# Six-probe soil pH robot

**Who and why**
Soil laboratories measure pH by hand, cup by cup. They need a bench robot that adds water to soil samples, stirs them and reads six at once, unattended.

**What it must do**
- Take at least 50 samples per load, plus two buffer standards for every probe.
- Finish a full load within 30 minutes. Each sample gets 20 ml of water and 90 s of stirring and reading, and each probe a 10 s rinse afterwards.
- Stir at 800 rpm or more.
- Repeat readings within 0.1 pH.
- Let the user load samples from the front and change an electrode without tools.

**What it must fit**
- 4 oz polypropylene cups: rim 58 mm, foot 42 mm, height 69 mm, inner floor 6 mm up.
- Electrodes with a 12 mm body and S7 plug head.
- A bench space 1,600 mm long, 750 mm deep and 750 mm high, moving parts included.
- 120 V mains, 150 W supply; USB to the laboratory's computer.

**Limits**
- 50 kg at most, for a two-person lift.
- 10 kg of loaded trays.
- Indoors, 15 to 35 °C, with grit, splashes and spilt buffer.
- A power cut must not drop the probes.
- A misplaced cup must not load a probe beyond 50 N.
- Emergency stop within reach; electrical safety to IEC 61010-1.

**Business**
- 20 a year, built to order.
- Middle of the market: cost matters, but less than dependable readings.
- We assemble and wire in house. Our suppliers offer machining, sheet metal, castings, mouldings, printed parts, plastics fabrication, stock profiles, coating and circuit boards.

---

## What the batch asks of the motion

Six probes over rows of six cups make ten rows, or 60 samples. Two more rows hold the buffers and one does the rinsing. Rows stand 62 mm apart in the tray, and cups 68 mm apart within a row. The outer working rows are 785 mm apart.

At 200 mm/s along the table and 35 mm/s up and down, a row costs at most 120 s of process, 6.6 s of travel to the rinse and back, and 8.3 s for four lift strokes of 73 mm. Ten rows take 10 × 135 s = 22.5 min, before acceleration.

The main loads are:

- Lifted mass: arm profile 1.4 kg, six stations 1.5 kg, slide and fittings 0.6 kg, so 34 N.
- Overhang: the stations average 0.35 m ahead of the carriage plate and the arm 0.31 m. With the column's share that is about 10 N m.
- Deck: 100 N of trays.

## Who moves, the cups or the probes?

| Choice | Alternative | Why it loses |
|---|---|---|
| Probes travel over still cups | Tray travels under still probes | 854 mm of cups plus 785 mm of travel is 1,639 mm, over the bench limit |
| One mast at the back with a cantilever | Bridge on two rails | Its front foot would run where the tray is loaded |
| Guide and belt under the deck | Guide on top | Grit and spilt buffer would reach it |
| Lift by screw | Lift by belt | 34 N would fall in a power cut unless a brake held it |
| Arm rests on the nut | Arm bolted to the nut | 0.42 N m × 2π × 0.35 / 3 mm could press about 300 N on a probe |

One probe per cup in a row removes any need for a front-to-back axis.

## A table that keeps the drive dry

The table is 1,200 × 650 mm, with its top 236 mm above the bench. Rails of 30 × 30 mm show smooth faces outside and have slots inside and below. The 12 mm acrylic deck rests on them and on three cross members through 6 mm strips. Between members the tray load bends it by under 0.3 mm; across the full 590 mm depth it would be about 1 mm.

Acrylic grows more than aluminium: 47 × 10⁻⁶ × 450 mm × 20 K = 0.42 mm at the outer screws. Their rail holes are 6.6 mm, giving 0.8 mm each way.

The only moving piece that passes through the deck is an 11 mm plate, in an 18 mm slot with a 6 mm kerb.

## Travel: belt, beam and the plate's neck

The X beam is a 45 × 90 mm profile lying flat, with a 20 mm profile rail on its rear face. Over the rail's width, 10 N m makes about 500 N, shared by two carriages rated 17.8 kN each.

The pulley moves 60 mm a turn. A running force of 60 N needs 60 × 9.55 mm = 0.57 N m, and a peak of 100 N needs 0.95 N m, from a 1.2 N m stepper. At 55 N in each belt run, the shaft is bent by 110 N × 8.55 mm = 0.94 N m.

The carriage plate's neck, 60 × 11 mm, is the soft place. At 10 N m it sees 8 MPa and lets the farthest probe sag about 0.6 mm. The dipped electrode clears the cup floor by 5.6 mm, so I accept that.

At the right end of travel the arm stands 54 mm beyond the tray, which leaves every cup free to load.

## A lift that lets go

A Tr12 × 3 screw runs inside an aluminium channel, turned by a 0.42 N m stepper. At 35 mm/s it makes 700 rpm. Allowing 85 N and 35% efficiency, it needs 0.12 N m. Its 5.2° lead angle is just below the 5.9° friction angle of greased bronze on steel (0.1), so it should hold without power.

The two lift carriages are 45 mm apart. The arm's weight acts about 0.25 m ahead of the screw that carries it, and these 8.5 N m put about 190 N on each, against 4.61 kN.

The carrier lies on the bronze nut's flange. If a probe meets something, the nut runs on alone for up to 95 mm and only the arm's weight and the guides' drag press. The lower switch should come on in the last 8 mm of a dip; if it doesn't, the controller stops.

## Six stations, and clean probes between rows

Each printed holder carries a gear motor and an electrode, 21 mm apart and leaning 5°. A thumb screw clamps the electrode, and its S7 lead unscrews.

Six pump channels dose 60 ml/min each, so 20 ml takes 20 s.

The rinse row has open-bottomed cups over a gutter. Twelve 0.8 mm jets share 1.5 l/min: 25 ml/s / 6.03 mm² = 4.1 m/s. The pump runs as the arm rises, so the jets sweep down to the tips.

## Making twenty a year

No part repays a mould or die, so pieces are cut from stock, bent from sheet or printed.

| Pieces | Material | Process | What it asks |
|---|---|---|---|
| Rails, legs, gussets, beams, meter case | 6063-T6 | Saw stock profiles, drill | Straight cuts, slot nuts |
| Column | 6061-T6 | Saw channel, mill | Rail seat parallel to the rear flange |
| Slide, carriage, motor plate, blocks | 6061-T6 | Mill | Plate and bar, open pockets |
| Spacer, collar, stirrer sleeves | 6061-T6 | Turn | Plain round shapes |
| Control box, covers, belt guard, chain shelf, stop bracket, flat panels | 5052-H32 | Laser; some are bent | Constant thickness, bend relief |
| Deck, strips, kerb, trough | Acrylic | Rout | Flat layers, cemented |
| Spigots, rinse cups | Acrylic | Turn | Round shapes |
| Rinse nozzles | Acrylic | Saw rod, drill | Stock diameter |
| Tray, standards rack | Phenolic laminate | Rout; small bars milled | Plates and bars |
| Guides, locators | Acetal | Rout, turn | Smooth edges |
| Holders, paddles | PA12 | Powder print | Holder bores with play; paddle bore drilled to a press fit |
| Stirrer rods | 316 | Cut ground rod | Knurled end |
| Circuit boards | FR4 | Etch, place parts | Guarded electrode inputs |

Motors, linear guides, screw, belt, pumps, chain, electrodes, drivers and supply are bought.

## Signals beside motors

A chain carries six coaxial leads and six water tubes, with a separator between the electrode leads and the power cables. Electrode inputs are guarded and need over 10¹² Ω: a 10⁹ Ω glass bulb then loses 0.1% of its signal.

The stop button breaks the motors' 24 V directly and also drops their relay. The box, cover, supply and frame are earthed.

## Build and service

Frame first, then the beam with its rail and carriage, belt, pumps and boxes. The deck drops over the carriage plate. The column is built on the side, set by two dowels and screwed on. Arm, stations and chain follow; trays and electrodes come last. The column's cover and the belt guard unscrew for service.

## Check against the brief

| Target | Verdict |
|---|---|
| 50 samples, two buffers | Met: 60 samples, 12 buffer cups |
| 30 min | Met by calculation: 22.5 min, or 27 min with both buffer rows, which leaves 15 s a row for acceleration, homing and a higher lift |
| 800 rpm | 1,000 rpm motors; to be tested in thick slurry |
| 0.1 pH | To be tested |
| Front loading, tool-free electrode change | Met: the arm parks 54 mm off the tray; thumb screw and screw cap |
| Cups and electrodes fit | Met in a normal dip: about 5 mm over the floor after sag. At the lower stop 2 mm is left before its rubber gives; to be tested |
| 1,600 × 750 × 750 mm | Met: about 1,417 × 650 mm, and under 660 mm high with the arm up |
| 50 kg | About 40 kg estimated; to be weighed |
| 10 kg of trays | Met: 100 N amid the widest bay stresses the acrylic to 1 MPa of its 70 |
| 120 V, 150 W, USB | Supply and socket fitted; peak draw to be tested |
| Temperature, grit, splashes | Deck growth is covered; splashes can pass the deck slot until it has its cover; sealing and the control box's heat at 35 °C to be tested |
| Power cut | Screw holds by calculation, with 0.7° to spare; to be tested. If it creeps, it needs a brake |
| 50 N on a probe | From above, 34 N plus guide drag; to be tested. Sideways not shown: a cup standing on the tray's top reaches 330 mm, the travelling tips 324 mm. The arm must travel 19 mm higher |
| Stop within reach | Met at the left end, on top. From the tray's right end it is 1.02 m away, beyond an arm's reach: a second button is needed there |
| IEC 61010-1 | Not met while the deck slot can trap a finger and the arm can catch a hand; the rest to be tested |
| Middle-market cost | Not costed; suppliers' prices are needed before release |

The trade-offs are mine; the hazards and doubts among them stay open. At full right travel the chain overhangs the table by about 145 mm. The deck slot stays open, and the plate moving in it, with up to 1.2 N m / 9.55 mm = 126 N behind it, can trap a finger. Before release it must have a cover that keeps fingers out; the model doesn't have this cover yet. Brushes would let a finger through, and a bellows would have only about 25 mm to fold into at each end of the travel. A band that moves with the plate has to be worked out, with its guides and its way back under the deck, clear of the belt and the buffers. The arm and probes also sweep openly over the trays: they need a guard or a light curtain, which isn't in the model either. There are no encoders, so a lost step shows only at a switch: the controller must home after each rinse. The meter isn't isolated from the 0 V line; if that disturbs readings, it needs an isolated supply and link. Each stirrer rod hangs from its gearbox bearings alone. The gutter falls only 2.5 mm in 394 mm, so heavy soil may settle there; if it does, the floor must be made steeper.

design.py (build123d, millimetres) builds the pieces and their assembly, and ends with product, the parts list, where each made piece names the folder of its shop programs. Its other words: bodies: what moves as one, the first standing still; joins: how the copies of a body hold; joints: a tree, each at 0 in the pose drawn; stops: copies that meet at the end of a range; loops: pins that close a linkage; couples: gears, screws, belts and cables; cables: drawn only; order: each copy with the way it comes from, and how far; show: about six seconds of the product at work; beside: lies by the product; carries: the load of its use; yearly: how many are made in a year; spec: the ratings, loads, sizes and flows of such a product; drives: what moves each axis; tools: tool points with their payload; unit: two parts of one bought reducer or screw. Part 1 of 4:

FILE: design.py
"""Six-probe soil pH robot: a travelling mast dips a row of electrodes and stirrers into cups on a low table."""
import functools
import math

from build123d import *


# ---------------------------------------------------------------- table
TABLE_L, TABLE_D = 1200, 650
DECK_Z, DECK_T, STRIP_T, MEMBER_STRIP_W = 236, 12, 6, 20  # a plain sheet; strips cemented under it make the edge 18 thick
DECK_SCREW_X, DECK_SLIP = (-450, 0, 450), 6.6  # from below, seated on the rail's core: the middle screws locate the deck, the outer ones let it grow
INSERT_D, INSERT_L = 6, 8  # every thread in the deck is a brass insert
INSERT_DEEP = INSERT_L + 1.5  # the blind holes from below have flat floors, which leave a sound wall under the glossy face
KERB_W, KERB_H = 6, 6  # keeps spills out of the slot and the cable hole
BAR = 30  # 30 series profile, slot 8
FRAME_Z = DECK_Z - DECK_T - STRIP_T
BAR_Z = FRAME_Z - BAR / 2
UNDER_Z = FRAME_Z - BAR
INNER_X, INNER_Y = TABLE_L / 2 - BAR, TABLE_D / 2 - BAR
LEG_X, LEG_Y = INNER_X + BAR / 2, INNER_Y + BAR / 2
LEG_Z = 27
FOOT_D, FOOT_H, FOOT_STUD = 25, 12, 30
WASHERS = {3: (7, 3.2, 0.5), 5: (10, 5.3, 1), 8: (16, 8.4, 1.6)}  # ISO 7089: outside, bore, thickness
WASHER_T = {d: size[2] for d, size in WASHERS.items()}
MEMBER_X = (-180, 60, 330)  # cross members
GUSSET, GUSSET_W, GUSSET_WALL, GUSSET_WEB, GUSSET_HOLE, GUSSET_ACCESS = 60, 30, 5, 4, 28, 11
SLOT_8 = dict(mouth=8.2, lip=2.2, room=16.5, side=5, floor=8.5, depth=9)
SLOT_10 = dict(mouth=10.2, lip=4.5, room=20.2, side=10.4, floor=10, depth=15.5)
CORE_D, SKIN, DIE_R = 6.8, 2.2, 0.4  # the core is the tap size of M8
CORNER_VOID, CORNER_VOID_AT, BEAM_VOID, BEAM_VOID_AT, BEAM_R = 4, 11.4, 7.6, 16.6, 3
BEAM_W, BEAM_H = 45, 90  # 45 series profile, slot 10
BEAM_Y, BEAM_Z, BEAM_ACCESS = 163, UNDER_Z - BEAM_W / 2, 10
BEAM_SLOTS = (BEAM_Y - BEAM_W / 2, BEAM_Y + BEAM_W / 2)
BEAM_BACK, BEAM_FOOT = BEAM_Y + BEAM_H / 2, UNDER_Z - BEAM_W

# ---------------------------------------------------------------- cups, tray, rack and rinse trough
CUP_PITCH, ROW_PITCH, STATIONS, TRAY_ROWS = 62, 68, 6, 10
FIRST_Y, TRAY_FIRST_X, RINSE_X, STANDARD_X = -277, -268, -366, (-495, -433)
STATION_Y = [FIRST_Y + k * ROW_PITCH for k in range(STATIONS)]
TRAY_X = [TRAY_FIRST_X + k * CUP_PITCH for k in range(TRAY_ROWS)]
CUP_RIM, CUP_TOP, CUP_FOOT, CUP_H, CUP_WALL, CUP_FLOOR, CUP_HOLE = 58, 55, 42, 69, 0.6, 6, 47
TRAY_LEFT, TRAY_RIGHT, TRAY_FRONT, TRAY_BACK = -322, 325, -313, 99
TRAY_L, TRAY_D = TRAY_RIGHT - TRAY_LEFT, TRAY_BACK - TRAY_FRONT
TRAY_BASE, TRAY_GAP, TRAY_TOP, TRAY_BAR, TRAY_R = 3, 16, 6, 10, 2
TRAY_H = TRAY_BASE + TRAY_GAP + TRAY_TOP
TRAY_LEAD, TRAY_KEY = (8, 75), (25, 46)  # across and along: the rear corners' bevels, and the notch that lets the tray in one way only
TRAY_GRIP, FINGER_D, FINGER_X = (12, 100), 18, [TRAY_X[k] + CUP_PITCH / 2 for k in (2, 3, 5, 6)]  # a hand's opening at each end, and holes to draw it by
BACK_L, END_BAR_L, END_BAR_Y = TRAY_L - TRAY_LEAD[0] - TRAY_KEY[0] - 2, 70, 95
SIDE_SCREWS, BACK_SCREWS, END_SCREWS = (-300, 0, 300), (-290, 0, 290), (-25, 25)
RACK_LEFT, RACK_RIGHT, RACK_NOTCH = -529, -400, (48, 40)
GUIDE_W, GUIDE_H, GUIDE_L, GUIDE_PITCH, TRAY_PLAY = 28, 19, 420, 192, 0.5
GUIDES = ((TRAY_RIGHT + TRAY_PLAY + GUIDE_W / 2, -107), (RACK_LEFT - TRAY_PLAY - GUIDE_W / 2, -56))
GUIDE_FLARE, GUIDE_TAPER = 4, (42, 102)  # each guide stands back so far in front, and closes in between these places
LOCATOR_D, LOCATOR_H, LOCATOR_X = 19, 10, (-464, -240, 240)  # rear stops
KEY_AT = (TRAY_LEFT + LOCATOR_D / 2 + 1.5, TRAY_BACK - TRAY_KEY[1] + LOCATOR_D / 2 + 2)  # one more stands in the tray's notch
TROUGH_W, TROUGH_L, TROUGH_BASE, TROUGH_H, TROUGH_LAND = 66, 418, 5, 19, 12
TROUGH_Y, TROUGH_SCREW_X = sum(STATION_Y) / STATIONS, 22
GUTTER_W, GUTTER_L, GUTTER_FLOOR = 38, TROUGH_L - 2 * TROUGH_LAND, (4.5, 2)  # open under all six cups; its floor falls from the front to the drain
CHANNEL_W, CHANNEL_DEEP = 7, 2.5  # brings clean water to the nozzles
RINSE_WALL, RINSE_FOOT, RINSE_SEAT, RINSE_PLAY = 1.6, 46, 10, 0.4
RINSE_Z = DECK_Z + TROUGH_BASE + TROUGH_H - RINSE_SEAT
NOZZLE_D, NOZZLE_L, NOZZLE_BORE, NOZZLE_DEEP, NOZZLE_Y, JET_D, JET_Z = 10, 39, 5, 36, -14, 0.8, 34
DRAIN_AT, DRAIN_D, DRAIN_BORE = (0, 183), 16, 12  # for a hose of 16 bore
FEED_AT, FEED_D, FEED_BORE = (0, 0), 8, 4  # for a hose of 8 bore; midway, so that the six nozzles share the flow
SPIGOT_L, SPIGOT_HOSE, SPIGOT_COLLAR, SPIGOT_PLAY, GLUE_PLAY = 40, 18, 3, 0.6, 0.1
BARB_L, BARB_RISE = 6, 0.6

# ---------------------------------------------------------------- X travel, behind the beam
HEAD_X = TRAY_X[2]
TRAVEL = (-365, 585)
X_RAIL = dict(length=1130, w=20, h=17.5, waist=14.6, pitch=60, count=19, hole=6, head=9.5, sink=8.5,
              top=30, gap=4.6, block_w=44, block_l=77.5, steel_l=50.5, along=36, across=32, thread=5, deep=6)
X_MOTOR = dict(side=56.4, length=56, pitch=47.14, hole=5.1, deep=5, pilot=38.1, boss=1.6, shaft=8, out=21, flat=7.5, front=5, rear=14, corner=4, room=4.8)  # NEMA 23
COLUMN_X = -150
PLATE_Y, PLATE_T = BEAM_BACK + X_RAIL["top"], 11
PLATE_LEFT, PLATE_RIGHT, PLATE_LOW, PLATE_HIGH, NECK_W, NECK_TOP = -35, 115, -23, 49, 60, 164
BLOCK_PITCH = 88
SLOT_X, SLOT_W = (-566, 488), 18  # a finger's 25 stays free at each end of the travel
BELT_Y, BELT_W, BELT_PITCH, BELT_LAND, BELT_BACK, TEETH = 270, 9, 3, 0.38, 0.85, 20  # HTD 3M
PITCH_R = TEETH * BELT_PITCH / (2 * math.pi)
MOTOR_X, IDLER_X = -520, 520
MOTOR_PLATE_W, MOTOR_PLATE_T, MOTOR_PLATE_STEP, MOTOR_PLATE_HOLES = 59, 9.5, 3, 40
BELT_WAY, BELT_WAY_FLOOR = 25, 2.5  # the belt leaves the motor plate through this channel
MOTOR_Z = BEAM_FOOT - MOTOR_PLATE_T
# The pulley sits teeth first and wholly on the shaft. Each run is tensioned to 55 N: 0.94 N m on the shaft, of the motor's 1.5.
PULLEY_Z, HUB_D, HUB_L, FLANGE_D, FLANGE_T, PULLEY_FACE = MOTOR_Z + 2.2, 16, 6, 23, 1.2, BELT_W + 1.3
PULLEY_L = PULLEY_FACE + 2 * FLANGE_T
BELT_Z = PULLEY_Z + PULLEY_L / 2
BEARING_695, BEARING_608 = (5, 13, 4, 7.6), (8, 22, 7, 12.5)  # bore, outside, width, inner ring
SPACER_D, SPACER_BORE, SPACER_L, SHIM_T = 7.5, 5.2, PULLEY_L - 2 * BEARING_695[2], 1
IDLER_BLOCK, IDLER_FOOT, IDLER_HOLES = (52, 34, 66), (20, 38), 34  # the block narrows to its foot over this height
JACK_BLOCK, JACK_X, JACK_DROP = (12, 14, 23), IDLER_X - 36, 10
CLAMP_X, CLAMP_L, CLAMP_H, JAW_T, CLAMP_HOLES = COLUMN_X + 49, 32, 24, 5, (22, 17)
PAD_T = round(BELT_Y - PITCH_R - BELT_BACK - PLATE_Y - PLATE_T, 2)
BELT_GRIP, TOOTH_W, TOOTH_H, JAW_TEETH = 1.2, 2, 1.2, 5
X_BUFFER, LIFT_BUFFER = (20, 20, 5, 7), (10, 10, 4, 10)  # across, long, thread, stud
SENSOR_D, SENSOR_L, X_SENSOR_L, SENSOR_GAP, X_SENSOR_X = 8, 24, 40, 1, 545  # inductive, M8 x 1, factor 1: they see aluminium at their whole 2 mm
SENSOR_ANGLE = (24, 31.75, 25.4, 5)  # wide, foot, high, wall
SENSOR_TOE, X_SENSOR_Z = 10, UNDER_Z + 16
GUARD_Y, GUARD_Z, GUARD_LIP, GUARD_FLOOR_W, GUARD_SCREW_X = BELT_Y + MOTOR_PLATE_W / 2 + 1, 124, 21, 80, (-480, -160, 160, 480)  # the belt guard's wall and floor
GUARD_RELIEF = 3  # the wall stands back from the end of the floor's bend
GUARD_X, GUARD_TOP_X, GUARD_FLOOR_X, GUARD_HOLE_Y, GUARD_HOLE = 548, 503, MOTOR_X + MOTOR_PLATE_W / 2 + 2, 289, (52, 16)

# ---------------------------------------------------------------- column and lift
# The lower switch must come on in the last 8 mm of every dip and of no other move, or the controller stops.
LIFT, DIP, LIFT_TRIPS = (-76, 24), -73, (19, -65)  # from buffer to buffer; working depth; where the home and the limit switch trip
COLUMN_W, COLUMN_D, COLUMN_WALL, COLUMN_FOOT, COLUMN_TOP = 50.8, 76.2, 7.94, DECK_Z + KERB_H + 2, 535
SKIM, RAIL_PLAY = 1, 0.1  # the rear flange is faced and the rail's seat is milled parallel to it, each so deep
COLUMN_Y, COLUMN_HOLES, COLUMN_SEAT_Z = PLATE_Y + SKIM - COLUMN_D / 2, (24, 60), 285
DOWEL_D, DOWEL_HOLE, DOWEL_L, DOWEL_SINK = 6, 5.98, 16, 1  # pressed into the column
DOWEL_SLIP, DOWEL_SLOT = 6.03, (8, 6.05)  # in the carriage plate one slips into a hole, the other into a slot
COLUMN_FRONT, COLUMN_LEFT, COLUMN_RIGHT = COLUMN_Y - COLUMN_D / 2, COLUMN_X - COLUMN_W / 2, COLUMN_X + COLUMN_W / 2
RAIL_SEAT_Y, FLANGE_PITCH = COLUMN_FRONT + SKIM, COLUMN_D - COLUMN_WALL - SKIM
COLUMN_INSIDE = COLUMN_RIGHT - COLUMN_WALL
LIFT_RAIL = dict(length=200, w=15, h=10, waist=12.6, pitch=40, count=5, hole=3.5, head=6, sink=4.5,
                 top=16, gap=4, block_w=32, block_l=42.1, steel_l=26.7, along=20, across=25, thread=3, deep=4)
LIFT_MOTOR = dict(side=42.3, length=40, pitch=31, hole=3, deep=4.5, pilot=22, boss=2, shaft=5, out=24, flat=4.5, front=8, rear=9, corner=4.5, room=0)  # NEMA 17
ARM_X, ARM_Z = -183, 437
ARM_SLOTS = (ARM_Z - BEAM_W / 2, ARM_Z + BEAM_W / 2)
ARM_FACE = ARM_X + BEAM_W / 2
SLIDE_T, SLIDE_STEP, SLIDE_LEFT, SLIDE_RIGHT = 12, 1.5, ARM_X - BEAM_W / 2, COLUMN_RIGHT - 1.5  # the step sets the arm upright
SLIDE_BACK = RAIL_SEAT_Y - LIFT_RAIL["top"]
SLIDE_FRONT = SLIDE_BACK - SLIDE_T
ARM_L, CAP_T = SLIDE_FRONT - FIRST_Y, 4
SHIELD_L, SHIELD_Z, SHIELD_HOLES = 38, (ARM_Z - BEAM_H / 2, 507.5), 70
SLIDE_SINK, CARRIER_SINK, CARRIER_HOLES = 3.5, 5.5, 12
COVER_NOTCH_Z, COVER_SCREW_Z = (320, 495), (262, 518)  # the column's cover: its notch ends 29 beyond the carrier's travel
SCREW_X, SCREW_D, LEAD, SCREW_FOOT = -153, 12, 3, 336  # Tr12 x 3, inside the column
NUT_D, NUT_L, NUT_FLANGE, NUT_FLANGE_T, NUT_PCD, NUT_HOLE, NUT_FLOAT = 18, 24, 36, 5, 27, 5, 1
NUT_GUIDE, NUT_GUIDE_HEAD = (4, 100, 3, 7), (7, 3)  # shoulder, its length, thread, its length; across and high
LOST_MOTION = NUT_GUIDE[1] - NUT_FLANGE_T  # the arm only rests on the nut, which runs on alone if the probes meet something: they press with the arm's weight, no more
CARRIER_Z, CARRIER_T, CARRIER_LEG, CARRIER_NECK, CARRIER_LUG = 425, 16, (-204, -179), (-28.5, -20.5), (-19.5, 27)
CARRIER_END = COLUMN_INSIDE - 2.5
HOUSING_Z, HOUSING_T, HOUSING_W, HOUSING_L, HOUSING_BORE = CARRIER_Z + CARRIER_T + LIFT[1] + LIFT_BUFFER[1], 19, 54, 41, 17
HOUSING_TOP, HOUSING_HOLES = HOUSING_Z + HOUSING_T, 38
BEARING_TOP = HOUSING_TOP + 0.2  # the rings stand proud, so that the retainer clamps them
JOURNAL_Z = round(BEARING_TOP - 2 * BEARING_608[2], 1)
RETAINER, RETAINER_T, RETAINER_HOLES = (32, 36), 3.04, (22, 26)
COLLAR_D, COLLAR_BORE, COLLAR_L = 12, 8.2, 4
SCREW_THREAD_TOP, SCREW_END_D, SCREW_TOP = HOUSING_TOP + 10, 6, HOUSING_TOP + 22
COUPLING_D, COUPLING_L, COUPLING_Z, COUPLING_HUB, COUPLING_SCREW_AT = 19, 25, HOUSING_TOP + 11, 7, (-2.5, 5.8)
TOP_T, TOP_HOLES = 8, (30, FLANGE_PITCH)
STOP_AT, STOP_HOLES, STOP_NUT_H = (-168, COLUMN_Y + 20), 10, 3.2
STOP_BLOCK, STOP_TOP = (42, 14, 20), CARRIER_Z + LIFT[0] - LIFT_BUFFER[1] - STOP_NUT_H
LIFT_SENSOR_Y, LIFT_SENSOR_Z = COLUMN_Y + 15, (CARRIER_Z + CARRIER_T + LIFT_TRIPS[0], CARRIER_Z + LIFT_TRIPS[1])

# ---------------------------------------------------------------- probe stations; heights along the leaning axis, from the tips
LEAN, TIP_Z, PROBE_GAP = 5, 326, 21
STIR_X = HEAD_X - PROBE_GAP / 2
LEDGES, LEDGE_T, MOTOR_EYE, PROBE_EYE = (66, 92.5, 142.5), 8.5, 14, 11
POST_T, POST_Y, HOLDER_SCREW_Y, HOLDER_GRIP = 10, (10, 29), 21, 6
PEG_D, PEG_L, PEG_HOLE = 3.8, 3, 4  # a peg on each holder sets its place along the arm
EAR_END, EAR_W, EAR_SCREW, SLIT = 39, 16, 34.5, 2
PROBE_D, PROBE_CAP, PROBE_L, GUARD_L, BULB_D = 12, 16, 200, 16, 8
PLUG_Z, PLUG_THREAD = 178, (11, 1, 8)  # S7 plug head: across, pitch, long; the lead stays on the machine when an electrode is changed
GEAR_D, GEAR_L, CAN_L, END_L = 22, 15, 60, 6
GEAR_PILOT, GEAR_BOSS, GEAR_PCD, GEAR_THREAD, GEAR_DEEP, GEAR_SHAFT, GEAR_FLAT, GEAR_OUT = 12, 2, 17, 2.5, 4, 4, 8, 12
GEAR_Z = LEDGES[1] + LEDGE_T
SLEEVE_D, SLEEVE_L, SLEEVE_Z, SLEEVE_SCREWS, SLEEVE_SOCKET, SLEEVE_PLAY = 9.4, 18, 78, (4.5, 14.5), 7.4, 0.02
ROD_D, ROD_L, ROD_Z, ROD_KNURL = 3, 85, 3, 8
PADDLE_W, PADDLE_T, PADDLE_H, PADDLE_HUB = 13, 2, 12, 7
ROD_HOLE = 5  # the rod runs in the gearbox's bearings alone, and clear of the lowest ledge
CANNULA_D, CANNULA_L, CANNULA_AT = 3.2, 124, (12, -8.6, 34)  # doses water into each cup
CANNULA_STOP = (5, 2.8, 8)  # outside, bore, long: pushed on above and below the holder, they set the cannula's depth
LEAD_PLUG_D, LEAD_PLUG_L, LEAD_PLUG_WAY, LEAD_PLUGS = 7, 20, (0.8, 0, -0.6), ((-66, 225, 440), (-84, 221, 449))  # moulded into the two leads that hang at the column

# ---------------------------------------------------------------- cable chain
LINK, LINK_H, LINK_W, LINK_SIDE, LINK_BAR, LINK_PIN, LINK_BEND = 43, 35, 48, 2.5, 2.5, 8, 32
SEPARATOR, LANES = (20, 1.5, 2), {"coax": -13.5, "water": -4, "lift motor": 6.5, "head": 14}  # long, thick, place: it parts the electrodes' leads from those that carry power
CHAIN_X, CHAIN_Y, CHAIN_SEAT = 104, 290, 18
HEADINGS = [0] * 5 + [10, 28, 51, 78, 106, 130, 148, 159, 165, 169, 172, 174, 176, 177, 178, 179, 180]
PINS = [(CHAIN_X, DECK_Z + CHAIN_SEAT)]
for heading in HEADINGS:
    PINS.append((PINS[-1][0] + LINK * math.cos(math.radians(heading)), PINS[-1][1] + LINK * math.sin(math.radians(heading))))
ANCHOR_L, ANCHOR_T, ANCHOR_HOLE, ANCHOR_PITCH = 50, 4.5, 38, 24
SHELF_Z, SHELF_RIGHT, SHELF_DROP, SHELF_HOLES, SHELF_HOLE_DROP = PINS[-1][1] - CHAIN_SEAT, -62, 36, 24, 26
CABLE_HOLE_AT, CABLE_HOLE = (10, 280), (56, 28)

# ---------------------------------------------------------------- sheet metal, boxes and boards
LIGHT, THIN, THICK, STOUT = 0.91, 1.52, 2.28, 3.04
BOX_LEFT, BOX_RIGHT, BOX_FRONT, BOX_BACK, BOX_FOOT = 7, 365, -255, -105, 56
BOX_L, BOX_D, BOX_H = BOX_RIGHT - BOX_LEFT, BOX_BACK - BOX_FRONT, UNDER_Z - BOX_FOOT
BOX_X, BOX_Z = (BOX_LEFT + BOX_RIGHT) / 2, (BOX_FOOT + UNDER_Z) / 2
BOX_WALL = BOX_BACK - THIN
LIP, LIP_SCREW, SEAM, COVER_PLAY = 19, 11, 0.3, 0.8
HOOK_L, HOOK_REACH, HOOK_PLAY = 170, 12, 1  # the cover's lip over the box's top, clear of the frame's gussets
BOX_SCREW_Y, COVER_HOLES = (-238, -196), (120, 104)  # along the floor, up the sides
GRILLE, VENT, VENT_Y = (38, 124), (14, 88), BOX_FRONT + 28
SUPPLY, SUPPLY_AT, SUPPLY_HOLES, SUPPLY_SCREW_IN = (159, 97, 30), (170, -199), (117, 77), 2  # a screw may enter its base by 2 at most; inside the box
DRIVER, DRIVER_X, DRIVER_HOLES, DRIVER_FOOT = (34, 118, 75), (276, 318), 112, 4
FAN, FAN_T, FAN_HOLES, FAN_Y = 60, 25, 50, -202
INLET_AT, INLET_CUT, PLUG_AT, PLUG_TURN = (42, 84), (27.5, 32), (400, 175, 11), -30
ROCKER_AT, ROCKER_CUT, ROCKER_RIM, ROCKER_DEEP, ROCKER_TAB, ROCKER_TILT = (-214, 75), (19.3, 22), (21, 24, 2), 12.5, 7.5, 10  # in the left wall, a hand's reach from the front
USB_AT, USB_CUT, USB_HOLES = (42, 168), (14, 13), 28
STUDS_AT, COVER_STUD_AT, RING_T, LOCK_WASHER, EARTH_NUT_H = ((42, 127), (42, 147)), (64, -215), 0.8, (8, 4.3, 0.6), 3.2
INLET_T, INLET_BEHIND, INLET_DEEP, INLET_TAB, INLET_HOLES, INLET_Y, INLET_FUSE_Y = 3, 24, 16.5, 8, 40, 5, -10.2
INLET_SCREW_Z = INLET_T + 0.16  # the heads stand a little proud of their countersinks
ENTRY_AT, ENTRY, ENTRY_CUT, ENTRY_HOLES, GROMMET_PITCH = (100, BOX_Z), (48, 102, 12), (34, 72), 86, (16, 14)
CONTROLLER, CONTROLLER_AT, CONTROLLER_HOLES = (120, 105), (191, 119), (110, 95)
BOARD_T, STANDOFF = 1.6, 10
METER_LEFT, METER_RIGHT, METER_FRONT, METER_D, METER_H, METER_WALL, METER_FLANGE = -288, -82, -265, 55, 75, 3.2, 45
METER_X, METER_Z, METER_BACK = (METER_LEFT + METER_RIGHT) / 2, UNDER_Z - METER_H / 2, METER_FRONT + METER_D
METER_PORT, METER_CAP_T, METER_CAP_RIM, METER_SCREW_Y = 4.5, 8, 3, (11, 36)
PANEL, PANEL_HOLES, WINDOW = (142, 70), (132, 52), (122, 57)
METER_BOARD, METER_BOARD_HOLES = (116, 52), (108, 44)
BNC_X, BNC_Z = [METER_X + (k - 2.5) * 21 for k in range(STATIONS)], 145
BNC_THREAD, BNC_PITCH, BNC_DEEP, BNC_HOLE, BNC_NUT = 12.7, 0.907, 9, 13, (16, 2.4)  # insulated bulkhead socket, 1/2-28 UNEF
DSUB_AT, DSUB_REAR, DSUB_CUT, DSUB_HOLES = (METER_FRONT + METER_D / 2, 155), (10.7, 19.3), (11.5, 20), 25  # D-sub DE-9, IEC 60807-3: its rear shell, and the opening for it
HOOD, DSUB_FLANGE, POST_H, POST_STUD = (16, 33, 32), 1, 5, 8
HEAD_BOARD, HEAD_BOARD_AT = (115, 88), (154.5, 536)
HEAD_BOARD_HOLES = [(y, z) for y in (-51.5, 51.5) for z in (-22, 38)]
BACKING_Y, BACKING_Z, BACKING_HOLES, BACKING_HOLE_Z = (97, 230), (508, 580), 40, COLUMN_TOP - 13
PUMP_Y, PUMP_D, PUMP_L, PUMP_FOOT, PUMP_HOLES, PUMP_PORT_Z = -45, 56, 122, (30, 90, 5), 74, 82
DOSER_Y, DOSER_FOOT, DOSER_HOLES, DOSER_MOTOR, DOSER_D, DOSER_Z = 48, (53, 68, 3), 54, (50, 42), 58, 32  # the dosing pump
CASSETTE, DOSER_BARB, DOSER_BARB_Y, DOSER_BARB_Z = 10, 2.5, 18, 70
STOP_X, STOP_Y, STOP_WALL_X, STOP_BRACKET, STOP_BRACKET_HOLES = -640, 10, -603.5, (64, 68, 35), 44  # the stop button stands on top, beside the standards; wide, shelf, foot
STOP_D, STOP_COLLAR, STOP_THREAD, STOP_HEAD, STOP_RISE, STOP_TRAVEL, STOP_DEEP, STOP_BLOCK_W, STOP_BLOCK_L = 22, 29.5, 13, 40, 39, 5, 47, 10, 38
SADDLE, SADDLE_FLOOR, RISER_X, LEAD_Y, MOTOR_LEAD_X, LOOM_TIE_Y = (22, 16, 9), 2, 8, 96, (-420, -200), 92  # saddles for cable ties

# Plugs on the boards: the middle of each, in the board's own plane.
CONTROLLER_PLUGS = {"supply": (-42, 44), "X driver power": (28, 44), "lift driver power": (42, 44), "stop": (-22, 44), "pump": (-42, -44), "fan": (-24, -44), "dosing pump": (24, -44),
                    "X step": (52, 12), "lift step": (52, -10), "head": (-52, 14), "meter": (-52, -18), "X home": (-8, -44), "X limit": (8, -44), "USB": (-2, -10)}
HEAD_PLUGS = {**{f"stirrer {k + 1}": (-42 + 30 * (k % 2), 27 - 26 * (k // 2)) for k in range(STATIONS)}, "trunk": (49, 8), "lift home": (28, -36), "lift limit": (44, -36)}
METER_PLUGS = {**{f"probe {k + 1}": (-40 + 16 * k, 21) for k in range(STATIONS)}, "link": (-51, -6)}

# ---------------------------------------------------------------- screws: standard, thread, length
CAP, BUTTON, SUNK, GRUB = "ISO4762", "ISO7380", "ISO10642", "ISO4026"
HEADS = {CAP: {2.5: (4.5, 2.5), 3: (5.5, 3), 4: (7, 4), 5: (8.5, 5), 8: (13, 8)}, BUTTON: {3: (5.7, 1.65), 4: (7.6, 2.2), 5: (9.5, 2.75), 8: (14, 4.4)}, SUNK: {3: (6.72, 1.86)}}
KEYS = {CAP: {2.5: 2, 3: 2.5, 4: 3, 5: 4, 8: 6}, BUTTON: {3: 2, 4: 2.5, 5: 3, 8: 5}, SUNK: {3: 2}, GRUB: {3: 1.5}}
LEAD_IN, PILOT_PLAY = 0.4, 0.1
DEBURR, DEBURR_LIGHT = 0.3, 0.2  # the cut edges of pieces that are too large or limp to tumble are broken by hand before coating
CLEAR = {2.5: 2.9, 3: 3.4, 4: 4.5, 5: 5.5, 8: 9}
CLINCH = {3: (4.2, 6.3, 1.5), 4: (5.4, 7.9, 2), 5: (6.4, 8.7, 2)}  # hole, body, height
# Medium thread lock goes on every set screw, on the lead screw's nut, and on every screw in metal of the drives, the carriage and the arm.
SCREWS = {
    "Gusset screw": (CAP, 5, 12), "Beam screw": (CAP, 5, 30), "Deck screw": (CAP, 5, 35), "Guard screw": (BUTTON, 5, 8), "Guide screw": (BUTTON, 5, 30), "Locator screw": (BUTTON, 5, 20),
    "Trough screw": (BUTTON, 5, 35), "Tray screw": (SUNK, 3, 25), "X rail screw": (CAP, 5, 20), "Motor plate screw": (CAP, 5, 20), "X motor screw": (CAP, 5, 12),
    "Pulley set screw": (GRUB, 3, 4), "Carriage screw": (CAP, 5, 16), "Belt clamp screw": (CAP, 3, 25), "Idler axle screw": (CAP, 5, 25), "Idler block screw": (CAP, 5, 40), "Jack block screw": (CAP, 5, 20),
    "Jack screw": (CAP, 5, 25), "Sensor bracket screw": (CAP, 5, 16), "Column screw": (CAP, 5, 20), "Lift rail screw": (CAP, 3, 12), "Slide screw": (CAP, 3, 12),
    "Carrier screw": (CAP, 5, 20), "Column cover screw": (BUTTON, 3, 8), "Housing screw": (CAP, 4, 16), "Retainer screw": (CAP, 3, 8), "Stop block screw": (CAP, 4, 16), "Coupling screw": (CAP, 2.5, 8),
    "Top plate screw": (CAP, 4, 16), "Lift motor screw": (CAP, 3, 12), "Shield screw": (BUTTON, 3, 8), "Arm screw": (CAP, 8, 30), "Arm cap screw": (BUTTON, 8, 16),
    "Holder screw": (CAP, 5, 16), "Stirrer motor screw": (CAP, 2.5, 12), "Sleeve screw": (GRUB, 3, 3), "Shelf screw": (CAP, 5, 12), "Chain screw": (BUTTON, 5, 16), "Chain end screw": (BUTTON, 5, 10),
    "Backing screw": (BUTTON, 4, 8), "Head board screw": (BUTTON, 3, 8), "Box screw": (BUTTON, 5, 8), "Cover screw": (BUTTON, 4, 8), "Supply screw": (BUTTON, 3, 4),
    "Driver screw": (CAP, 3, 8), "Fan screw": (CAP, 3, 30), "Inlet screw": (SUNK, 3, 8), "USB screw": (BUTTON, 3, 8), "Entry screw": (CAP, 4, 16),
    "Controller screw": (BUTTON, 3, 8), "Meter screw": (BUTTON, 5, 10), "Meter cap screw": (BUTTON, 3, 16), "Panel screw": (BUTTON, 3, 5), "Meter board screw": (BUTTON, 3, 8),
    "Link plug screw": (CAP, 3, 30), "Pump screw": (CAP, 5, 12), "Dosing pump screw": (BUTTON, 5, 10), "Stop bracket screw": (BUTTON, 5, 10), "Saddle screw": (BUTTON, 5, 10)}

# ---------------------------------------------------------------- where each copy stands
X, Y, Z = Vector(1, 0, 0), Vector(0, 1, 0), Vector(0, 0, 1)
ON = (Align.CENTER, Align.CENTER, Align.MIN)
BELOW = (Align.CENTER, Align.CENTER, Align.MAX)
BOTH = (-1, 1)
CORNERS = ((-1, -1), (1, -1), (1, 1), (-1, 1))


def at(x, y, z, up=Z, along=None):
    """A place whose z points along up, and whose x along the second direction."""
    return Plane((x, y, z), x_dir=along or (Y if abs(up.X) > 0.9 else X), z_dir=up).location


def grid(width, height, z=0):
    return [Pos(i * width / 2, j * height / 2, z) for i, j in CORNERS]


def each(places, *offsets):
    return [p * o for p in places for o in offsets]


def sunk(places, depth):
    return each(places, Pos(0, 0, -depth))


def behind(places, depth):
    """The same places, on the far face of what is that thick, and facing the other way."""
    return each(places, Pos(0, 0, -depth) * Rot(180, 0, 0))


def rail_holes(rail):
    return [Pos((k - (rail["count"] - 1) / 2) * rail["pitch"], 0, rail["h"] - rail["sink"]) for k in range(rail["count"])]


P = {}

P["Long rail"] = [at(s * INNER_X, s * LEG_Y, BAR_Z, -s * X, -s * Y) for s in BOTH]
P["End rail"] = [at(s * LEG_X, -s * INNER_Y, BAR_Z, s * Y, -s * X) for s in BOTH]
P["Cross member"] = [at(x, -INNER_Y, BAR_Z, Y, -X) for x in MEMBER_X]
P["Leg"] = [Location((i * INNER_X, j * INNER_Y, LEG_Z), (0, 0, 180 + 90 * k)) for k, (i, j) in enumerate(CORNERS)]
P["Foot"] = [Pos(i * LEG_X, j * LEG_Y, FOOT_H) for i, j in CORNERS]
P["Foot washer"] = [at(i * LEG_X, j * LEG_Y, LEG_Z, -Z) for i, j in CORNERS]
P["Foot nut"] = sunk(P["Foot washer"], -WASHER_T[8])
P["Gusset"] = ([at(i * INNER_X, j * LEG_Y, UNDER_Z, -i * Y, -i * X) for i, j in CORNERS] + [at(i * LEG_X, j * INNER_Y, UNDER_Z, j * X, -j * Y) for i, j in CORNERS]
               + [at(x - BAR / 2, -INNER_Y, BAR_Z, Z, Y) for x in MEMBER_X])
GUSSET_SEATS = at(GUSSET_HOLE, GUSSET_WALL, 0, Y, X), at(GUSSET_WALL, GUSSET_HOLE, 0, X, Y)
P["Gusset screw"] = each(P["Gusset"], *GUSSET_SEATS)
P["Gusset slot nut"] = sunk(P["Gusset screw"], GUSSET_WALL + SLOT_8["lip"])
P["X beam"] = [at(-TABLE_L / 2, BEAM_Y, BEAM_Z, X, -Z)]
CORE_TOP = BAR - SLOT_8["depth"]
P["Beam screw"] = [Pos(x, y, UNDER_Z + CORE_TOP) for x in (-LEG_X, LEG_X, *MEMBER_X) for y in BEAM_SLOTS]
P["Beam slot nut"] = sunk(P["Beam screw"], CORE_TOP + SLOT_10["lip"])
P["Deck"] = [Pos(0, 0, DECK_Z - DECK_T)]
P["Long strip"] = [at(0, s * LEG_Y, FRAME_Z, Z, s * X) for s in BOTH]
P["End strip"] = [Pos(s * LEG_X, 0, FRAME_Z) for s in BOTH]
P["Member strip"] = [Pos(x, (BEAM_BACK - INNER_Y) / 2, FRAME_Z) for x in MEMBER_X]
P["Kerb"] = [Pos(0, 0, DECK_Z)]
P["Deck screw"] = [at(x, s * LEG_Y, UNDER_Z + SLOT_8["depth"], -Z) for s in BOTH for x in DECK_SCREW_X]

P["Tray base"] = [Pos((TRAY_LEFT + TRAY_RIGHT) / 2, (TRAY_FRONT + TRAY_BACK) / 2, DECK_Z)]
P["Tray top"] = each(P["Tray base"], Pos(0, 0, TRAY_BASE + TRAY_GAP))
P["Tray side"] = each(P["Tray base"], Pos(0, (TRAY_BAR - TRAY_D) / 2, TRAY_BASE))
P["Tray back"] = each(P["Tray base"], Pos((TRAY_KEY[0] - TRAY_LEAD[0]) / 2, (TRAY_D - TRAY_BAR) / 2, TRAY_BASE))
P["Tray end"] = each(P["Tray base"], *[at(i * (TRAY_L - TRAY_BAR) / 2, j * END_BAR_Y, TRAY_BASE, Z, Y) for i, j in CORNERS])
P["Tray screw"] = [bar * at(x, 0, -TRAY_BASE, -Z) for name, screws in (("Tray side", SIDE_SCREWS), ("Tray back", BACK_SCREWS), ("Tray end", END_SCREWS)) for bar in P[name] for x in screws]
P["Standards rack"] = [Pos(RACK_LEFT, TRAY_FRONT, DECK_Z)]
P["Sample cup"] = [Pos(x, y, DECK_Z + TRAY_BASE) for x in TRAY_X for y in STATION_Y]
P["Standard cup"] = [Pos(x, y, DECK_Z + TRAY_BASE) for x in STANDARD_X for y in STATION_Y]
P["Guide bar"] = [Pos(x, y, DECK_Z) for x, y in GUIDES]
P["Guide washer"] = each(P["Guide bar"], *[Pos(0, k * GUIDE_PITCH, GUIDE_H) for k in (-1, 0, 1)])
P["Guide screw"] = sunk(P["Guide washer"], -WASHER_T[5])
P["Locator"] = [Pos(x, TRAY_BACK + TRAY_PLAY + LOCATOR_D / 2, DECK_Z) for x in LOCATOR_X] + [Pos(*KEY_AT, DECK_Z)]
P["Locator screw"] = sunk(P["Locator"], -LOCATOR_H)
P["Trough base"] = [Pos(RINSE_X, TROUGH_Y, DECK_Z)]
P["Trough"] = sunk(P["Trough base"], -TROUGH_BASE)
P["Trough washer"] = each(P["Trough"], *[Pos(s * TROUGH_SCREW_X, s * (TROUGH_L - TROUGH_LAND) / 2, TROUGH_H) for s in BOTH])
P["Trough screw"] = sunk(P["Trough washer"], -WASHER_T[5])
P["Rinse cup"] = [Pos(RINSE_X, y, RINSE_Z) for y in STATION_Y]
P["Rinse nozzle"] = [Pos(RINSE_X, y + NOZZLE_Y, DECK_Z + TROUGH_BASE) for y in STATION_Y]
P["Drain spigot"] = each(P["Trough base"], at(*DRAIN_AT, TROUGH_BASE, -Z))
P["Feed spigot"] = each(P["Trough base"], at(*FEED_AT, TROUGH_BASE - CHANNEL_DEEP, -Z))

P["X rail"] = [at(0, BEAM_BACK, BEAM_Z, Y)]
P["X rail screw"] = each(P["X rail"], *rail_holes(X_RAIL))
P["X rail slot nut"] = sunk(P["X rail screw"], X_RAIL["h"] - X_RAIL["sink"] + SLOT_10["lip"])
P["X rail block"] = each(P["X rail"], Pos(COLUMN_X, 0, 0), Pos(COLUMN_X + BLOCK_PITCH, 0, 0))
P["Carriage plate"] = [at(COLUMN_X, PLATE_Y + PLATE_T, BEAM_Z, -Y)]
P["Carriage screw"] = each(P["X rail block"], *grid(X_RAIL["along"], X_RAIL["across"], X_RAIL["top"] + PLATE_T))
P["Motor plate"] = [Pos(MOTOR_X, BELT_Y, MOTOR_Z)]
P["Motor plate screw"] = [at(MOTOR_X + x, y, MOTOR_Z, -Z) for x, y in ((0, BEAM_SLOTS[0]), *[(s * MOTOR_PLATE_HOLES / 2, BEAM_SLOTS[1]) for s in BOTH])]
P["Motor plate slot nut"] = sunk(P["Motor plate screw"], MOTOR_PLATE_T + SLOT_10["lip"])
P["X motor"] = P["X motor stator"] = P["X motor shaft"] = P["Motor plate"]
P["X motor screw"] = behind(each(P["X motor"], *grid(X_MOTOR["pitch"], X_MOTOR["pitch"])), X_MOTOR["front"])
P["Drive pulley"] = [Pos(MOTOR_X, BELT_Y, PULLEY_Z)]
HUB_Z = PULLEY_L + HUB_L / 2
PULLEY_SCREWS = sunk([at(X_MOTOR["shaft"] / 2, 0, HUB_Z, X), at(0, X_MOTOR["flat"] - X_MOTOR["shaft"] / 2, HUB_Z, Y)], -SCREWS["Pulley set screw"][2])
P["Pulley set screw"] = each(P["Drive pulley"], *PULLEY_SCREWS)
P["X belt"] = [Pos(MOTOR_X, BELT_Y, BELT_Z)]
P["Belt pad"] = [at(CLAMP_X, PLATE_Y + PLATE_T, BELT_Z, Y)]
P["Belt jaw"] = behind(P["Belt pad"], -PAD_T - JAW_T)
P["Belt clamp screw"] = each(P["Belt pad"], *grid(*CLAMP_HOLES, PAD_T + JAW_T))
P["Idler pulley"] = [Pos(IDLER_X, BELT_Y, PULLEY_Z)]
P["Idler bearing inner ring"] = P["Idler bearing outer ring"] = each(P["Idler pulley"], Pos(), Pos(0, 0, PULLEY_L - BEARING_695[2]))
P["Idler spacer"] = sunk(P["Idler pulley"], -BEARING_695[2])
P["Idler shim"] = behind(P["Idler pulley"], 0) + sunk(P["Idler pulley"], -PULLEY_L)
P["Idler axle screw"] = sunk(P["Idler shim"][:1], -SHIM_T)
P["Idler block"] = sunk(P["Idler pulley"], -PULLEY_L - SHIM_T)
P["Idler block screw"] = [at(IDLER_X + s * IDLER_HOLES / 2, INNER_Y - IDLER_BLOCK[1], BAR_Z, -Y) for s in BOTH]
P["Jack block"] = [Pos(JACK_X, INNER_Y - JACK_BLOCK[1] / 2, BAR_Z - JACK_DROP / 2)]
P["Jack block screw"] = [at(JACK_X, INNER_Y - JACK_BLOCK[1], BAR_Z, -Y)]
P["Jack screw"] = [at(IDLER_X - IDLER_BLOCK[0] / 2 - SCREWS["Jack screw"][2], INNER_Y - JACK_BLOCK[1] / 2, BAR_Z - JACK_DROP, -X)]
P["Idler slot nut"] = sunk(P["Idler block screw"], IDLER_BLOCK[1] + SLOT_8["lip"]) + sunk(P["Jack block screw"], JACK_BLOCK[1] + SLOT_8["lip"])
P["X buffer"] = [at(s * INNER_X, PLATE_Y + PLATE_T / 2, BAR_Z, -s * X) for s in BOTH]
P["Buffer slot nut"] = sunk(P["X buffer"], SLOT_8["lip"])
P["Belt guard"] = [at(0, GUARD_Y, UNDER_Z, Y, -X)]
P["Guard screw"] = [at(x, LEG_Y, UNDER_Z - LIGHT, -Z) for x in GUARD_SCREW_X]
P["Guard slot nut"] = sunk(P["Guard screw"], LIGHT + SLOT_8["lip"])
SENSOR_WALL_Y = BEAM_SLOTS[1] - SENSOR_TOE + SENSOR_ANGLE[1]
P["Sensor bracket"] = [at(s * X_SENSOR_X, SENSOR_WALL_Y, UNDER_Z, -X, -Y) for s in BOTH]
P["Sensor bracket screw"] = [Pos(s * X_SENSOR_X, BEAM_SLOTS[1], UNDER_Z + SENSOR_ANGLE[3]) for s in BOTH]
P["Sensor slot nut"] = sunk(P["Sensor bracket screw"], SENSOR_ANGLE[3] + SLOT_10["lip"])
P["X home switch"], P["X limit switch"] = ([at(s * X_SENSOR_X, PLATE_Y - SENSOR_GAP, X_SENSOR_Z, -Y)] for s in BOTH)
P["Lift home switch"], P["Lift limit switch"] = ([at(CARRIER_END + SENSOR_GAP, LIFT_SENSOR_Y, z, X)] for z in LIFT_SENSOR_Z)
P["Switch nut"] = [at(s * X_SENSOR_X, SENSOR_WALL_Y, X_SENSOR_Z, Y) for s in BOTH] + [at(COLUMN_RIGHT, LIFT_SENSOR_Y, z, X) for z in LIFT_SENSOR_Z]

P["Column"] = [at(COLUMN_RIGHT, COLUMN_Y, COLUMN_FOOT, Z, Y)]
COLUMN_SEAT = at(COLUMN_X, PLATE_Y + PLATE_T, COLUMN_SEAT_Z, Y)
P["Column screw"] = each([COLUMN_SEAT], *grid(*COLUMN_HOLES))
P["Column dowel"] = each([COLUMN_SEAT], *[Pos(0, s * COLUMN_HOLES[1] / 4, -DOWEL_L - DOWEL_SINK) for s in BOTH])
P["Lift rail"] = [at(COLUMN_X, RAIL_SEAT_Y, ARM_Z + sum(LIFT) / 2, -Y, Z)]
P["Lift rail screw"] = each(P["Lift rail"], *rail_holes(LIFT_RAIL))
P["Lift rail block"] = [at(COLUMN_X, RAIL_SEAT_Y, z, -Y, Z) for z in ARM_SLOTS]
P["Slide"] = [at(SLIDE_LEFT, SLIDE_BACK, ARM_Z, -Y)]
P["Slide screw"] = each(P["Lift rail block"], *grid(LIFT_RAIL["along"], LIFT_RAIL["across"], LIFT_RAIL["top"] + SLIDE_T - SLIDE_SINK))
P["Shield"] = [at(COLUMN_RIGHT, SLIDE_FRONT - SLIDE_STEP + SHIELD_L / 2, sum(SHIELD_Z) / 2, X)]
P["Shield screw"] = [at(COLUMN_RIGHT + THIN, COLUMN_Y - FLANGE_PITCH / 2, (sum(SHIELD_Z) + s * SHIELD_HOLES) / 2, X) for s in BOTH]
P["Column cover"] = [at(COLUMN_LEFT - THIN, COLUMN_Y, COLUMN_FOOT, X)]
P["Column cover screw"] = [at(COLUMN_LEFT - THIN, COLUMN_Y + s * FLANGE_PITCH / 2, z, -X) for z in COVER_SCREW_Z for s in BOTH]
P["Nut carrier"] = P["Lift nut"] = [Pos(SCREW_X, COLUMN_Y, CARRIER_Z)]
P["Carrier screw"] = [at(sum(CARRIER_LEG) / 2 + s * CARRIER_HOLES / 2, SLIDE_FRONT + CARRIER_SINK, CARRIER_Z + CARRIER_T / 2, -Y) for s in BOTH]
NUT_HOLES = [Rot(0, 0, 90 * k) * Pos(NUT_PCD / 2, 0, 0) for k in range(4)]
P["Nut guide"] = behind(each(P["Nut carrier"], *NUT_HOLES[::2]), 0)
P["Lead screw"] = [Pos(SCREW_X, COLUMN_Y, JOURNAL_Z)]
P["Bearing housing"] = [Pos(SCREW_X, COLUMN_Y, HOUSING_Z)]
P["Housing screw"] = [at(COLUMN_RIGHT, COLUMN_Y + s * HOUSING_HOLES / 2, HOUSING_Z + HOUSING_T / 2, X) for s in BOTH]
P["Screw bearing inner ring"] = P["Screw bearing outer ring"] = each(P["Lead screw"], Pos(), Pos(0, 0, BEARING_608[2]))
P["Bearing retainer"] = P["Screw collar"] = [Pos(SCREW_X, COLUMN_Y, BEARING_TOP)]
P["Retainer screw"] = each(P["Bearing retainer"], *grid(*RETAINER_HOLES, RETAINER_T))
P["Screw lock nut"] = sunk(P["Screw collar"], -COLLAR_L)
P["Shaft coupling"] = [Pos(SCREW_X, COLUMN_Y, COUPLING_Z)]
COUPLING_SCREWS = [at(*COUPLING_SCREW_AT, z, -X) for z in (COUPLING_HUB / 2, COUPLING_L - COUPLING_HUB / 2)]
P["Coupling screw"] = each(P["Shaft coupling"], *COUPLING_SCREWS)
P["Top plate"] = [Pos(COLUMN_X, COLUMN_Y, COLUMN_TOP)]
P["Top plate screw"] = each(P["Top plate"], *grid(*TOP_HOLES, TOP_T))
P["Lift motor"] = P["Lift motor stator"] = P["Lift motor shaft"] = [at(SCREW_X, COLUMN_Y, COLUMN_TOP + TOP_T, -Z)]
P["Lift motor screw"] = each(P["Lift motor"], *grid(LIFT_MOTOR["pitch"], LIFT_MOTOR["pitch"], TOP_T))
P["Stop block"] = [Pos(COLUMN_INSIDE - STOP_BLOCK[0] / 2, STOP_AT[1], STOP_TOP - STOP_BLOCK[2] / 2)]
P["Stop block screw"] = [at(COLUMN_RIGHT, STOP_AT[1], STOP_TOP - STOP_BLOCK[2] / 2 + s * STOP_HOLES / 2, X) for s in BOTH]
P["Lift buffer"] = [at(*STOP_AT, HOUSING_Z, -Z), Pos(*STOP_AT, STOP_TOP + STOP_NUT_H)]
P["Buffer lock nut"] = [Pos(*STOP_AT, STOP_TOP)]

P["Arm"] = [at(ARM_X, SLIDE_FRONT, ARM_Z, -Y)]
P["Arm screw"] = [at(ARM_X, SLIDE_BACK, z, Y) for z in ARM_SLOTS]
P["Arm cap"] = sunk(P["Arm"], -ARM_L)
P["Arm cap screw"] = [at(ARM_X, FIRST_Y - CAP_T, z, -Y) for z in ARM_SLOTS]
P["Probe holder"] = P["Paddle"] = [Location((STIR_X, y, TIP_Z), (0, LEAN, 0)) for y in STATION_Y]
P["Holder washer"] = [at(ARM_FACE + HOLDER_GRIP, y + HOLDER_SCREW_Y, z, X) for y in STATION_Y for z in ARM_SLOTS]
P["Holder screw"] = sunk(P["Holder washer"], -WASHER_T[5])
P["Holder slot nut"] = sunk(P["Holder washer"], HOLDER_GRIP + SLOT_10["lip"])
PEG_SEATS = [at(ARM_FACE, y + HOLDER_SCREW_Y, ARM_Z, X) for y in STATION_Y]
P["Electrode"] = P["Electrode bulb"] = each(P["Probe holder"], Pos(PROBE_GAP, 0, 0))
P["Electrode plug"] = sunk(P["Electrode"], -PLUG_Z)
P["Thumb screw"] = each(P["Probe holder"], at(EAR_SCREW, -EAR_W / 2, LEDGES[2] + LEDGE_T / 2, -Y))
P["Clamp insert"] = behind(P["Thumb screw"], EAR_W)
P["Stirrer motor"] = P["Stirrer motor end"] = P["Stirrer motor shaft"] = sunk(P["Probe holder"], -GEAR_Z)
P["Stirrer motor screw"] = each(P["Probe holder"], *[at(0, s * GEAR_PCD / 2, LEDGES[1], -Z) for s in BOTH])
P["Stirrer sleeve"] = sunk(P["Probe holder"], -SLEEVE_Z)
P["Sleeve screw"] = each(P["Stirrer sleeve"], *[at(0, -ROD_D / 2 - SCREWS["Sleeve screw"][2], z, -Y) for z in SLEEVE_SCREWS])
P["Stirrer rod"] = sunk(P["Probe holder"], -ROD_Z)
P["Cannula"] = each(P["Probe holder"], Pos(*CANNULA_AT))
P["Cannula stop"] = each(P["Probe holder"], *[Pos(*CANNULA_AT[:2], z) for z in (LEDGES[0] - CANNULA_STOP[2], LEDGES[2] + LEDGE_T)])

P["Chain link"] = [Location((x, CHAIN_Y, z), (0, -h, 0)) for (x, z), h in zip(PINS, HEADINGS)]
P["Chain anchor"] = P["Chain link"][:1]
P["Chain end"] = each(P["Chain link"][-1:], Pos(LINK, 0, 0))
P["Chain screw"] = each(P["Chain anchor"], *[Pos(-ANCHOR_HOLE, s * ANCHOR_PITCH / 2, ANCHOR_T - CHAIN_SEAT) for s in BOTH])
P["Deck insert"] = ([at(p.position.X, p.position.Y, DECK_Z - DECK_T, -Z) for p in P["Deck screw"]]
                    + [Pos(p.position.X, p.position.Y, DECK_Z) for name in ("Guide screw", "Locator screw", "Trough screw", "Chain screw") for p in P[name]])
P["Chain end screw"] = each(P["Chain end"], *[at(ANCHOR_HOLE, s * ANCHOR_PITCH / 2, CHAIN_SEAT - ANCHOR_T, -Z) for s in BOTH])
P["Chain shelf"] = [Pos(COLUMN_X, PLATE_Y, SHELF_Z - STOUT)]
P["Shelf screw"] = [at(COLUMN_X + s * SHELF_HOLES / 2, PLATE_Y + STOUT, SHELF_Z - SHELF_HOLE_DROP, Y) for s in BOTH]
P["Shelf clinch nut"] = behind(P["Chain end screw"], ANCHOR_T + STOUT)
P["Board backing"] = [at(COLUMN_RIGHT, *HEAD_BOARD_AT, X)]
P["Backing screw"] = [at(COLUMN_RIGHT + THICK, COLUMN_Y + s * BACKING_HOLES / 2, BACKING_HOLE_Z, X) for s in BOTH]
P["Head standoff"] = each(P["Board backing"], *[Pos(*hole) for hole in HEAD_BOARD_HOLES])
P["Head board"] = sunk(P["Board backing"], -STANDOFF)
P["Head board screw"] = sunk(P["Head standoff"], -STANDOFF - BOARD_T)


def on_wall(x, z, up=-Y):
    """A place on the control box's rear wall: on its inner face looking in, or on its outer face looking out."""
    return at(x, BOX_WALL if up.Y < 0 else BOX_BACK, z, up)


P["Control box"] = [at(BOX_X, BOX_BACK, BOX_Z, -Y)]
P["Box cover"] = [at(BOX_X, BOX_FRONT, BOX_Z, Y, -X)]
BOX_SEATS = [at(x, y, UNDER_Z - THIN, -Z, Y) for x in MEMBER_X[1:] for y in BOX_SCREW_Y]
P["Frame ring terminal"] = BOX_SEATS[1:2]
P["Box screw"] = BOX_SEATS[:1] + sunk(P["Frame ring terminal"], -RING_T) + BOX_SEATS[2:]
P["Box slot nut"] = sunk(BOX_SEATS, THIN + SLOT_8["lip"])
P["Vent grille"] = [at(BOX_RIGHT, BOX_FRONT + GRILLE[0] / 2, BOX_Z, X)]
P["Cover screw"] = ([at(x, BOX_FRONT + LIP_SCREW, BOX_Z + s * COVER_HOLES[1] / 2, up) for x, up in ((BOX_LEFT, -X), (BOX_RIGHT + THIN, X)) for s in BOTH]
                    + [at(BOX_X + s * COVER_HOLES[0] / 2, BOX_BACK - LIP_SCREW, BOX_FOOT, -Z) for s in BOTH])
P["Cover clinch nut"] = behind(P["Cover screw"][:2], 2 * THIN) + behind(P["Cover screw"][2:4], 3 * THIN) + behind(P["Cover screw"][4:], 2 * THIN)
P["Power supply"] = [at(*SUPPLY_AT, UNDER_Z - THIN, -Z, -X)]
P["Supply washer"] = behind(each(P["Power supply"], *grid(*SUPPLY_HOLES)), THIN)
P["Supply screw"] = sunk(P["Supply washer"], -WASHER_T[3])
P["Stepper driver"] = P["Driver terminals"] = [on_wall(x, BOX_Z) for x in DRIVER_X]
P["Driver screw"] = each(P["Stepper driver"], *[Pos(0, s * DRIVER_HOLES / 2, DRIVER_FOOT) for s in BOTH])

P["Fan"] = [at(BOX_LEFT + THIN, FAN_Y, BOX_Z, X)]
P["Fan screw"] = each(P["Fan"], *grid(FAN_HOLES, FAN_HOLES, FAN_T)[::2])
P["Mains inlet"] = P["Cord connector"] = [at(INLET_AT[0], BOX_BACK, INLET_AT[1], Y, -X)]
P["Mains switch"] = P["Mains rocker"] = [at(BOX_LEFT, *ROCKER_AT, -X, Z)]
ROCKER_PIVOT = Location((0, 0, ROCKER_RIM[2] / 2), (0, -ROCKER_TILT, 0))
P["Inlet screw"] = each(P["Mains inlet"], *[Pos(s * INLET_HOLES / 2, 0, INLET_SCREW_Z) for s in BOTH])
P["Box clinch nut"] = behind(P["Driver screw"], DRIVER_FOOT + THIN) + behind(P["Fan screw"], FAN_T + THIN) + behind(P["Inlet screw"], INLET_SCREW_Z + THIN)
P["USB socket"] = [on_wall(*USB_AT)]
P["USB screw"] = behind(each(P["USB socket"], *[Pos(s * USB_HOLES / 2, 0, 0) for s in BOTH]), THIN)
STUD_SEATS = [on_wall(*place) for place in STUDS_AT] + [Pos(*COVER_STUD_AT, BOX_FOOT + THIN)]
P["Earth stud"] = sunk(STUD_SEATS, THIN)
P["Earth ring terminal"] = STUD_SEATS + sunk(STUD_SEATS[:2], -RING_T - LOCK_WASHER[2] - EARTH_NUT_H)  # each under a nut of its own
P["Earth washer"] = sunk(P["Earth ring terminal"], -RING_T)
P["Earth nut"] = sunk(P["Earth washer"], -LOCK_WASHER[2])
P["Cable entry"] = [on_wall(*ENTRY_AT, Y)]
P["Entry screw"] = each(P["Cable entry"], *[Pos(0, s * ENTRY_HOLES / 2, ENTRY[2]) for s in BOTH])
P["Entry clinch nut"] = behind(P["Entry screw"], ENTRY[2] + THIN)
P["Controller board"] = sunk([on_wall(*CONTROLLER_AT)], THIN - STANDOFF)
P["Controller standoff"] = each(P["Controller board"], *grid(*CONTROLLER_HOLES, -STANDOFF))
P["Controller screw"] = each(P["Controller board"], *grid(*CONTROLLER_HOLES, BOARD_T))
P["Mains plug"] = [Location(PLUG_AT, (0, 0, PLUG_TURN))]
P["Meter case"] = [at(METER_LEFT, METER_FRONT + METER_D / 2, METER_Z, X)]
P["Meter screw"] = [at(MEMBER_X[0], METER_BACK + y, UNDER_Z - METER_WALL, -Z, Y) for y in METER_SCREW_Y]
P["Meter slot nut"] = sunk(P["Meter screw"], METER_WALL + SLOT_8["lip"])
P["Meter cap"] = sunk(P["Meter case"], METER_CAP_T)
P["Meter socket cap"] = sunk(P["Meter case"], METER_LEFT - METER_RIGHT)
PORTS = grid(METER_D - 2 * METER_PORT, METER_H - 2 * METER_PORT)
P["Meter cap screw"] = behind(each(P["Meter cap"], *PORTS), 0) + sunk(each(P["Meter socket cap"], *PORTS), -METER_CAP_T)
P["Meter panel"] = [at(METER_X, METER_FRONT - THIN, METER_Z, Y, -X)]
P["Panel screw"] = behind(each(P["Meter panel"], *grid(*PANEL_HOLES)), 0)
P["Meter standoff"] = each(P["Meter panel"], *grid(*METER_BOARD_HOLES))
P["Meter board"] = sunk(P["Meter panel"], -STANDOFF)
P["Meter board screw"] = sunk(P["Meter standoff"], -STANDOFF - BOARD_T)
P["BNC socket"] = P["BNC plug"] = [at(x, METER_BACK, BNC_Z, Y) for x in BNC_X]
P["BNC nut"] = behind(P["BNC socket"], METER_WALL)
P["Link socket"] = P["Link plug"] = [at(METER_RIGHT + METER_CAP_T, *DSUB_AT, X)]
P["Link post"] = each(P["Link socket"], *[Pos(0, s * DSUB_HOLES / 2, DSUB_FLANGE) for s in BOTH])
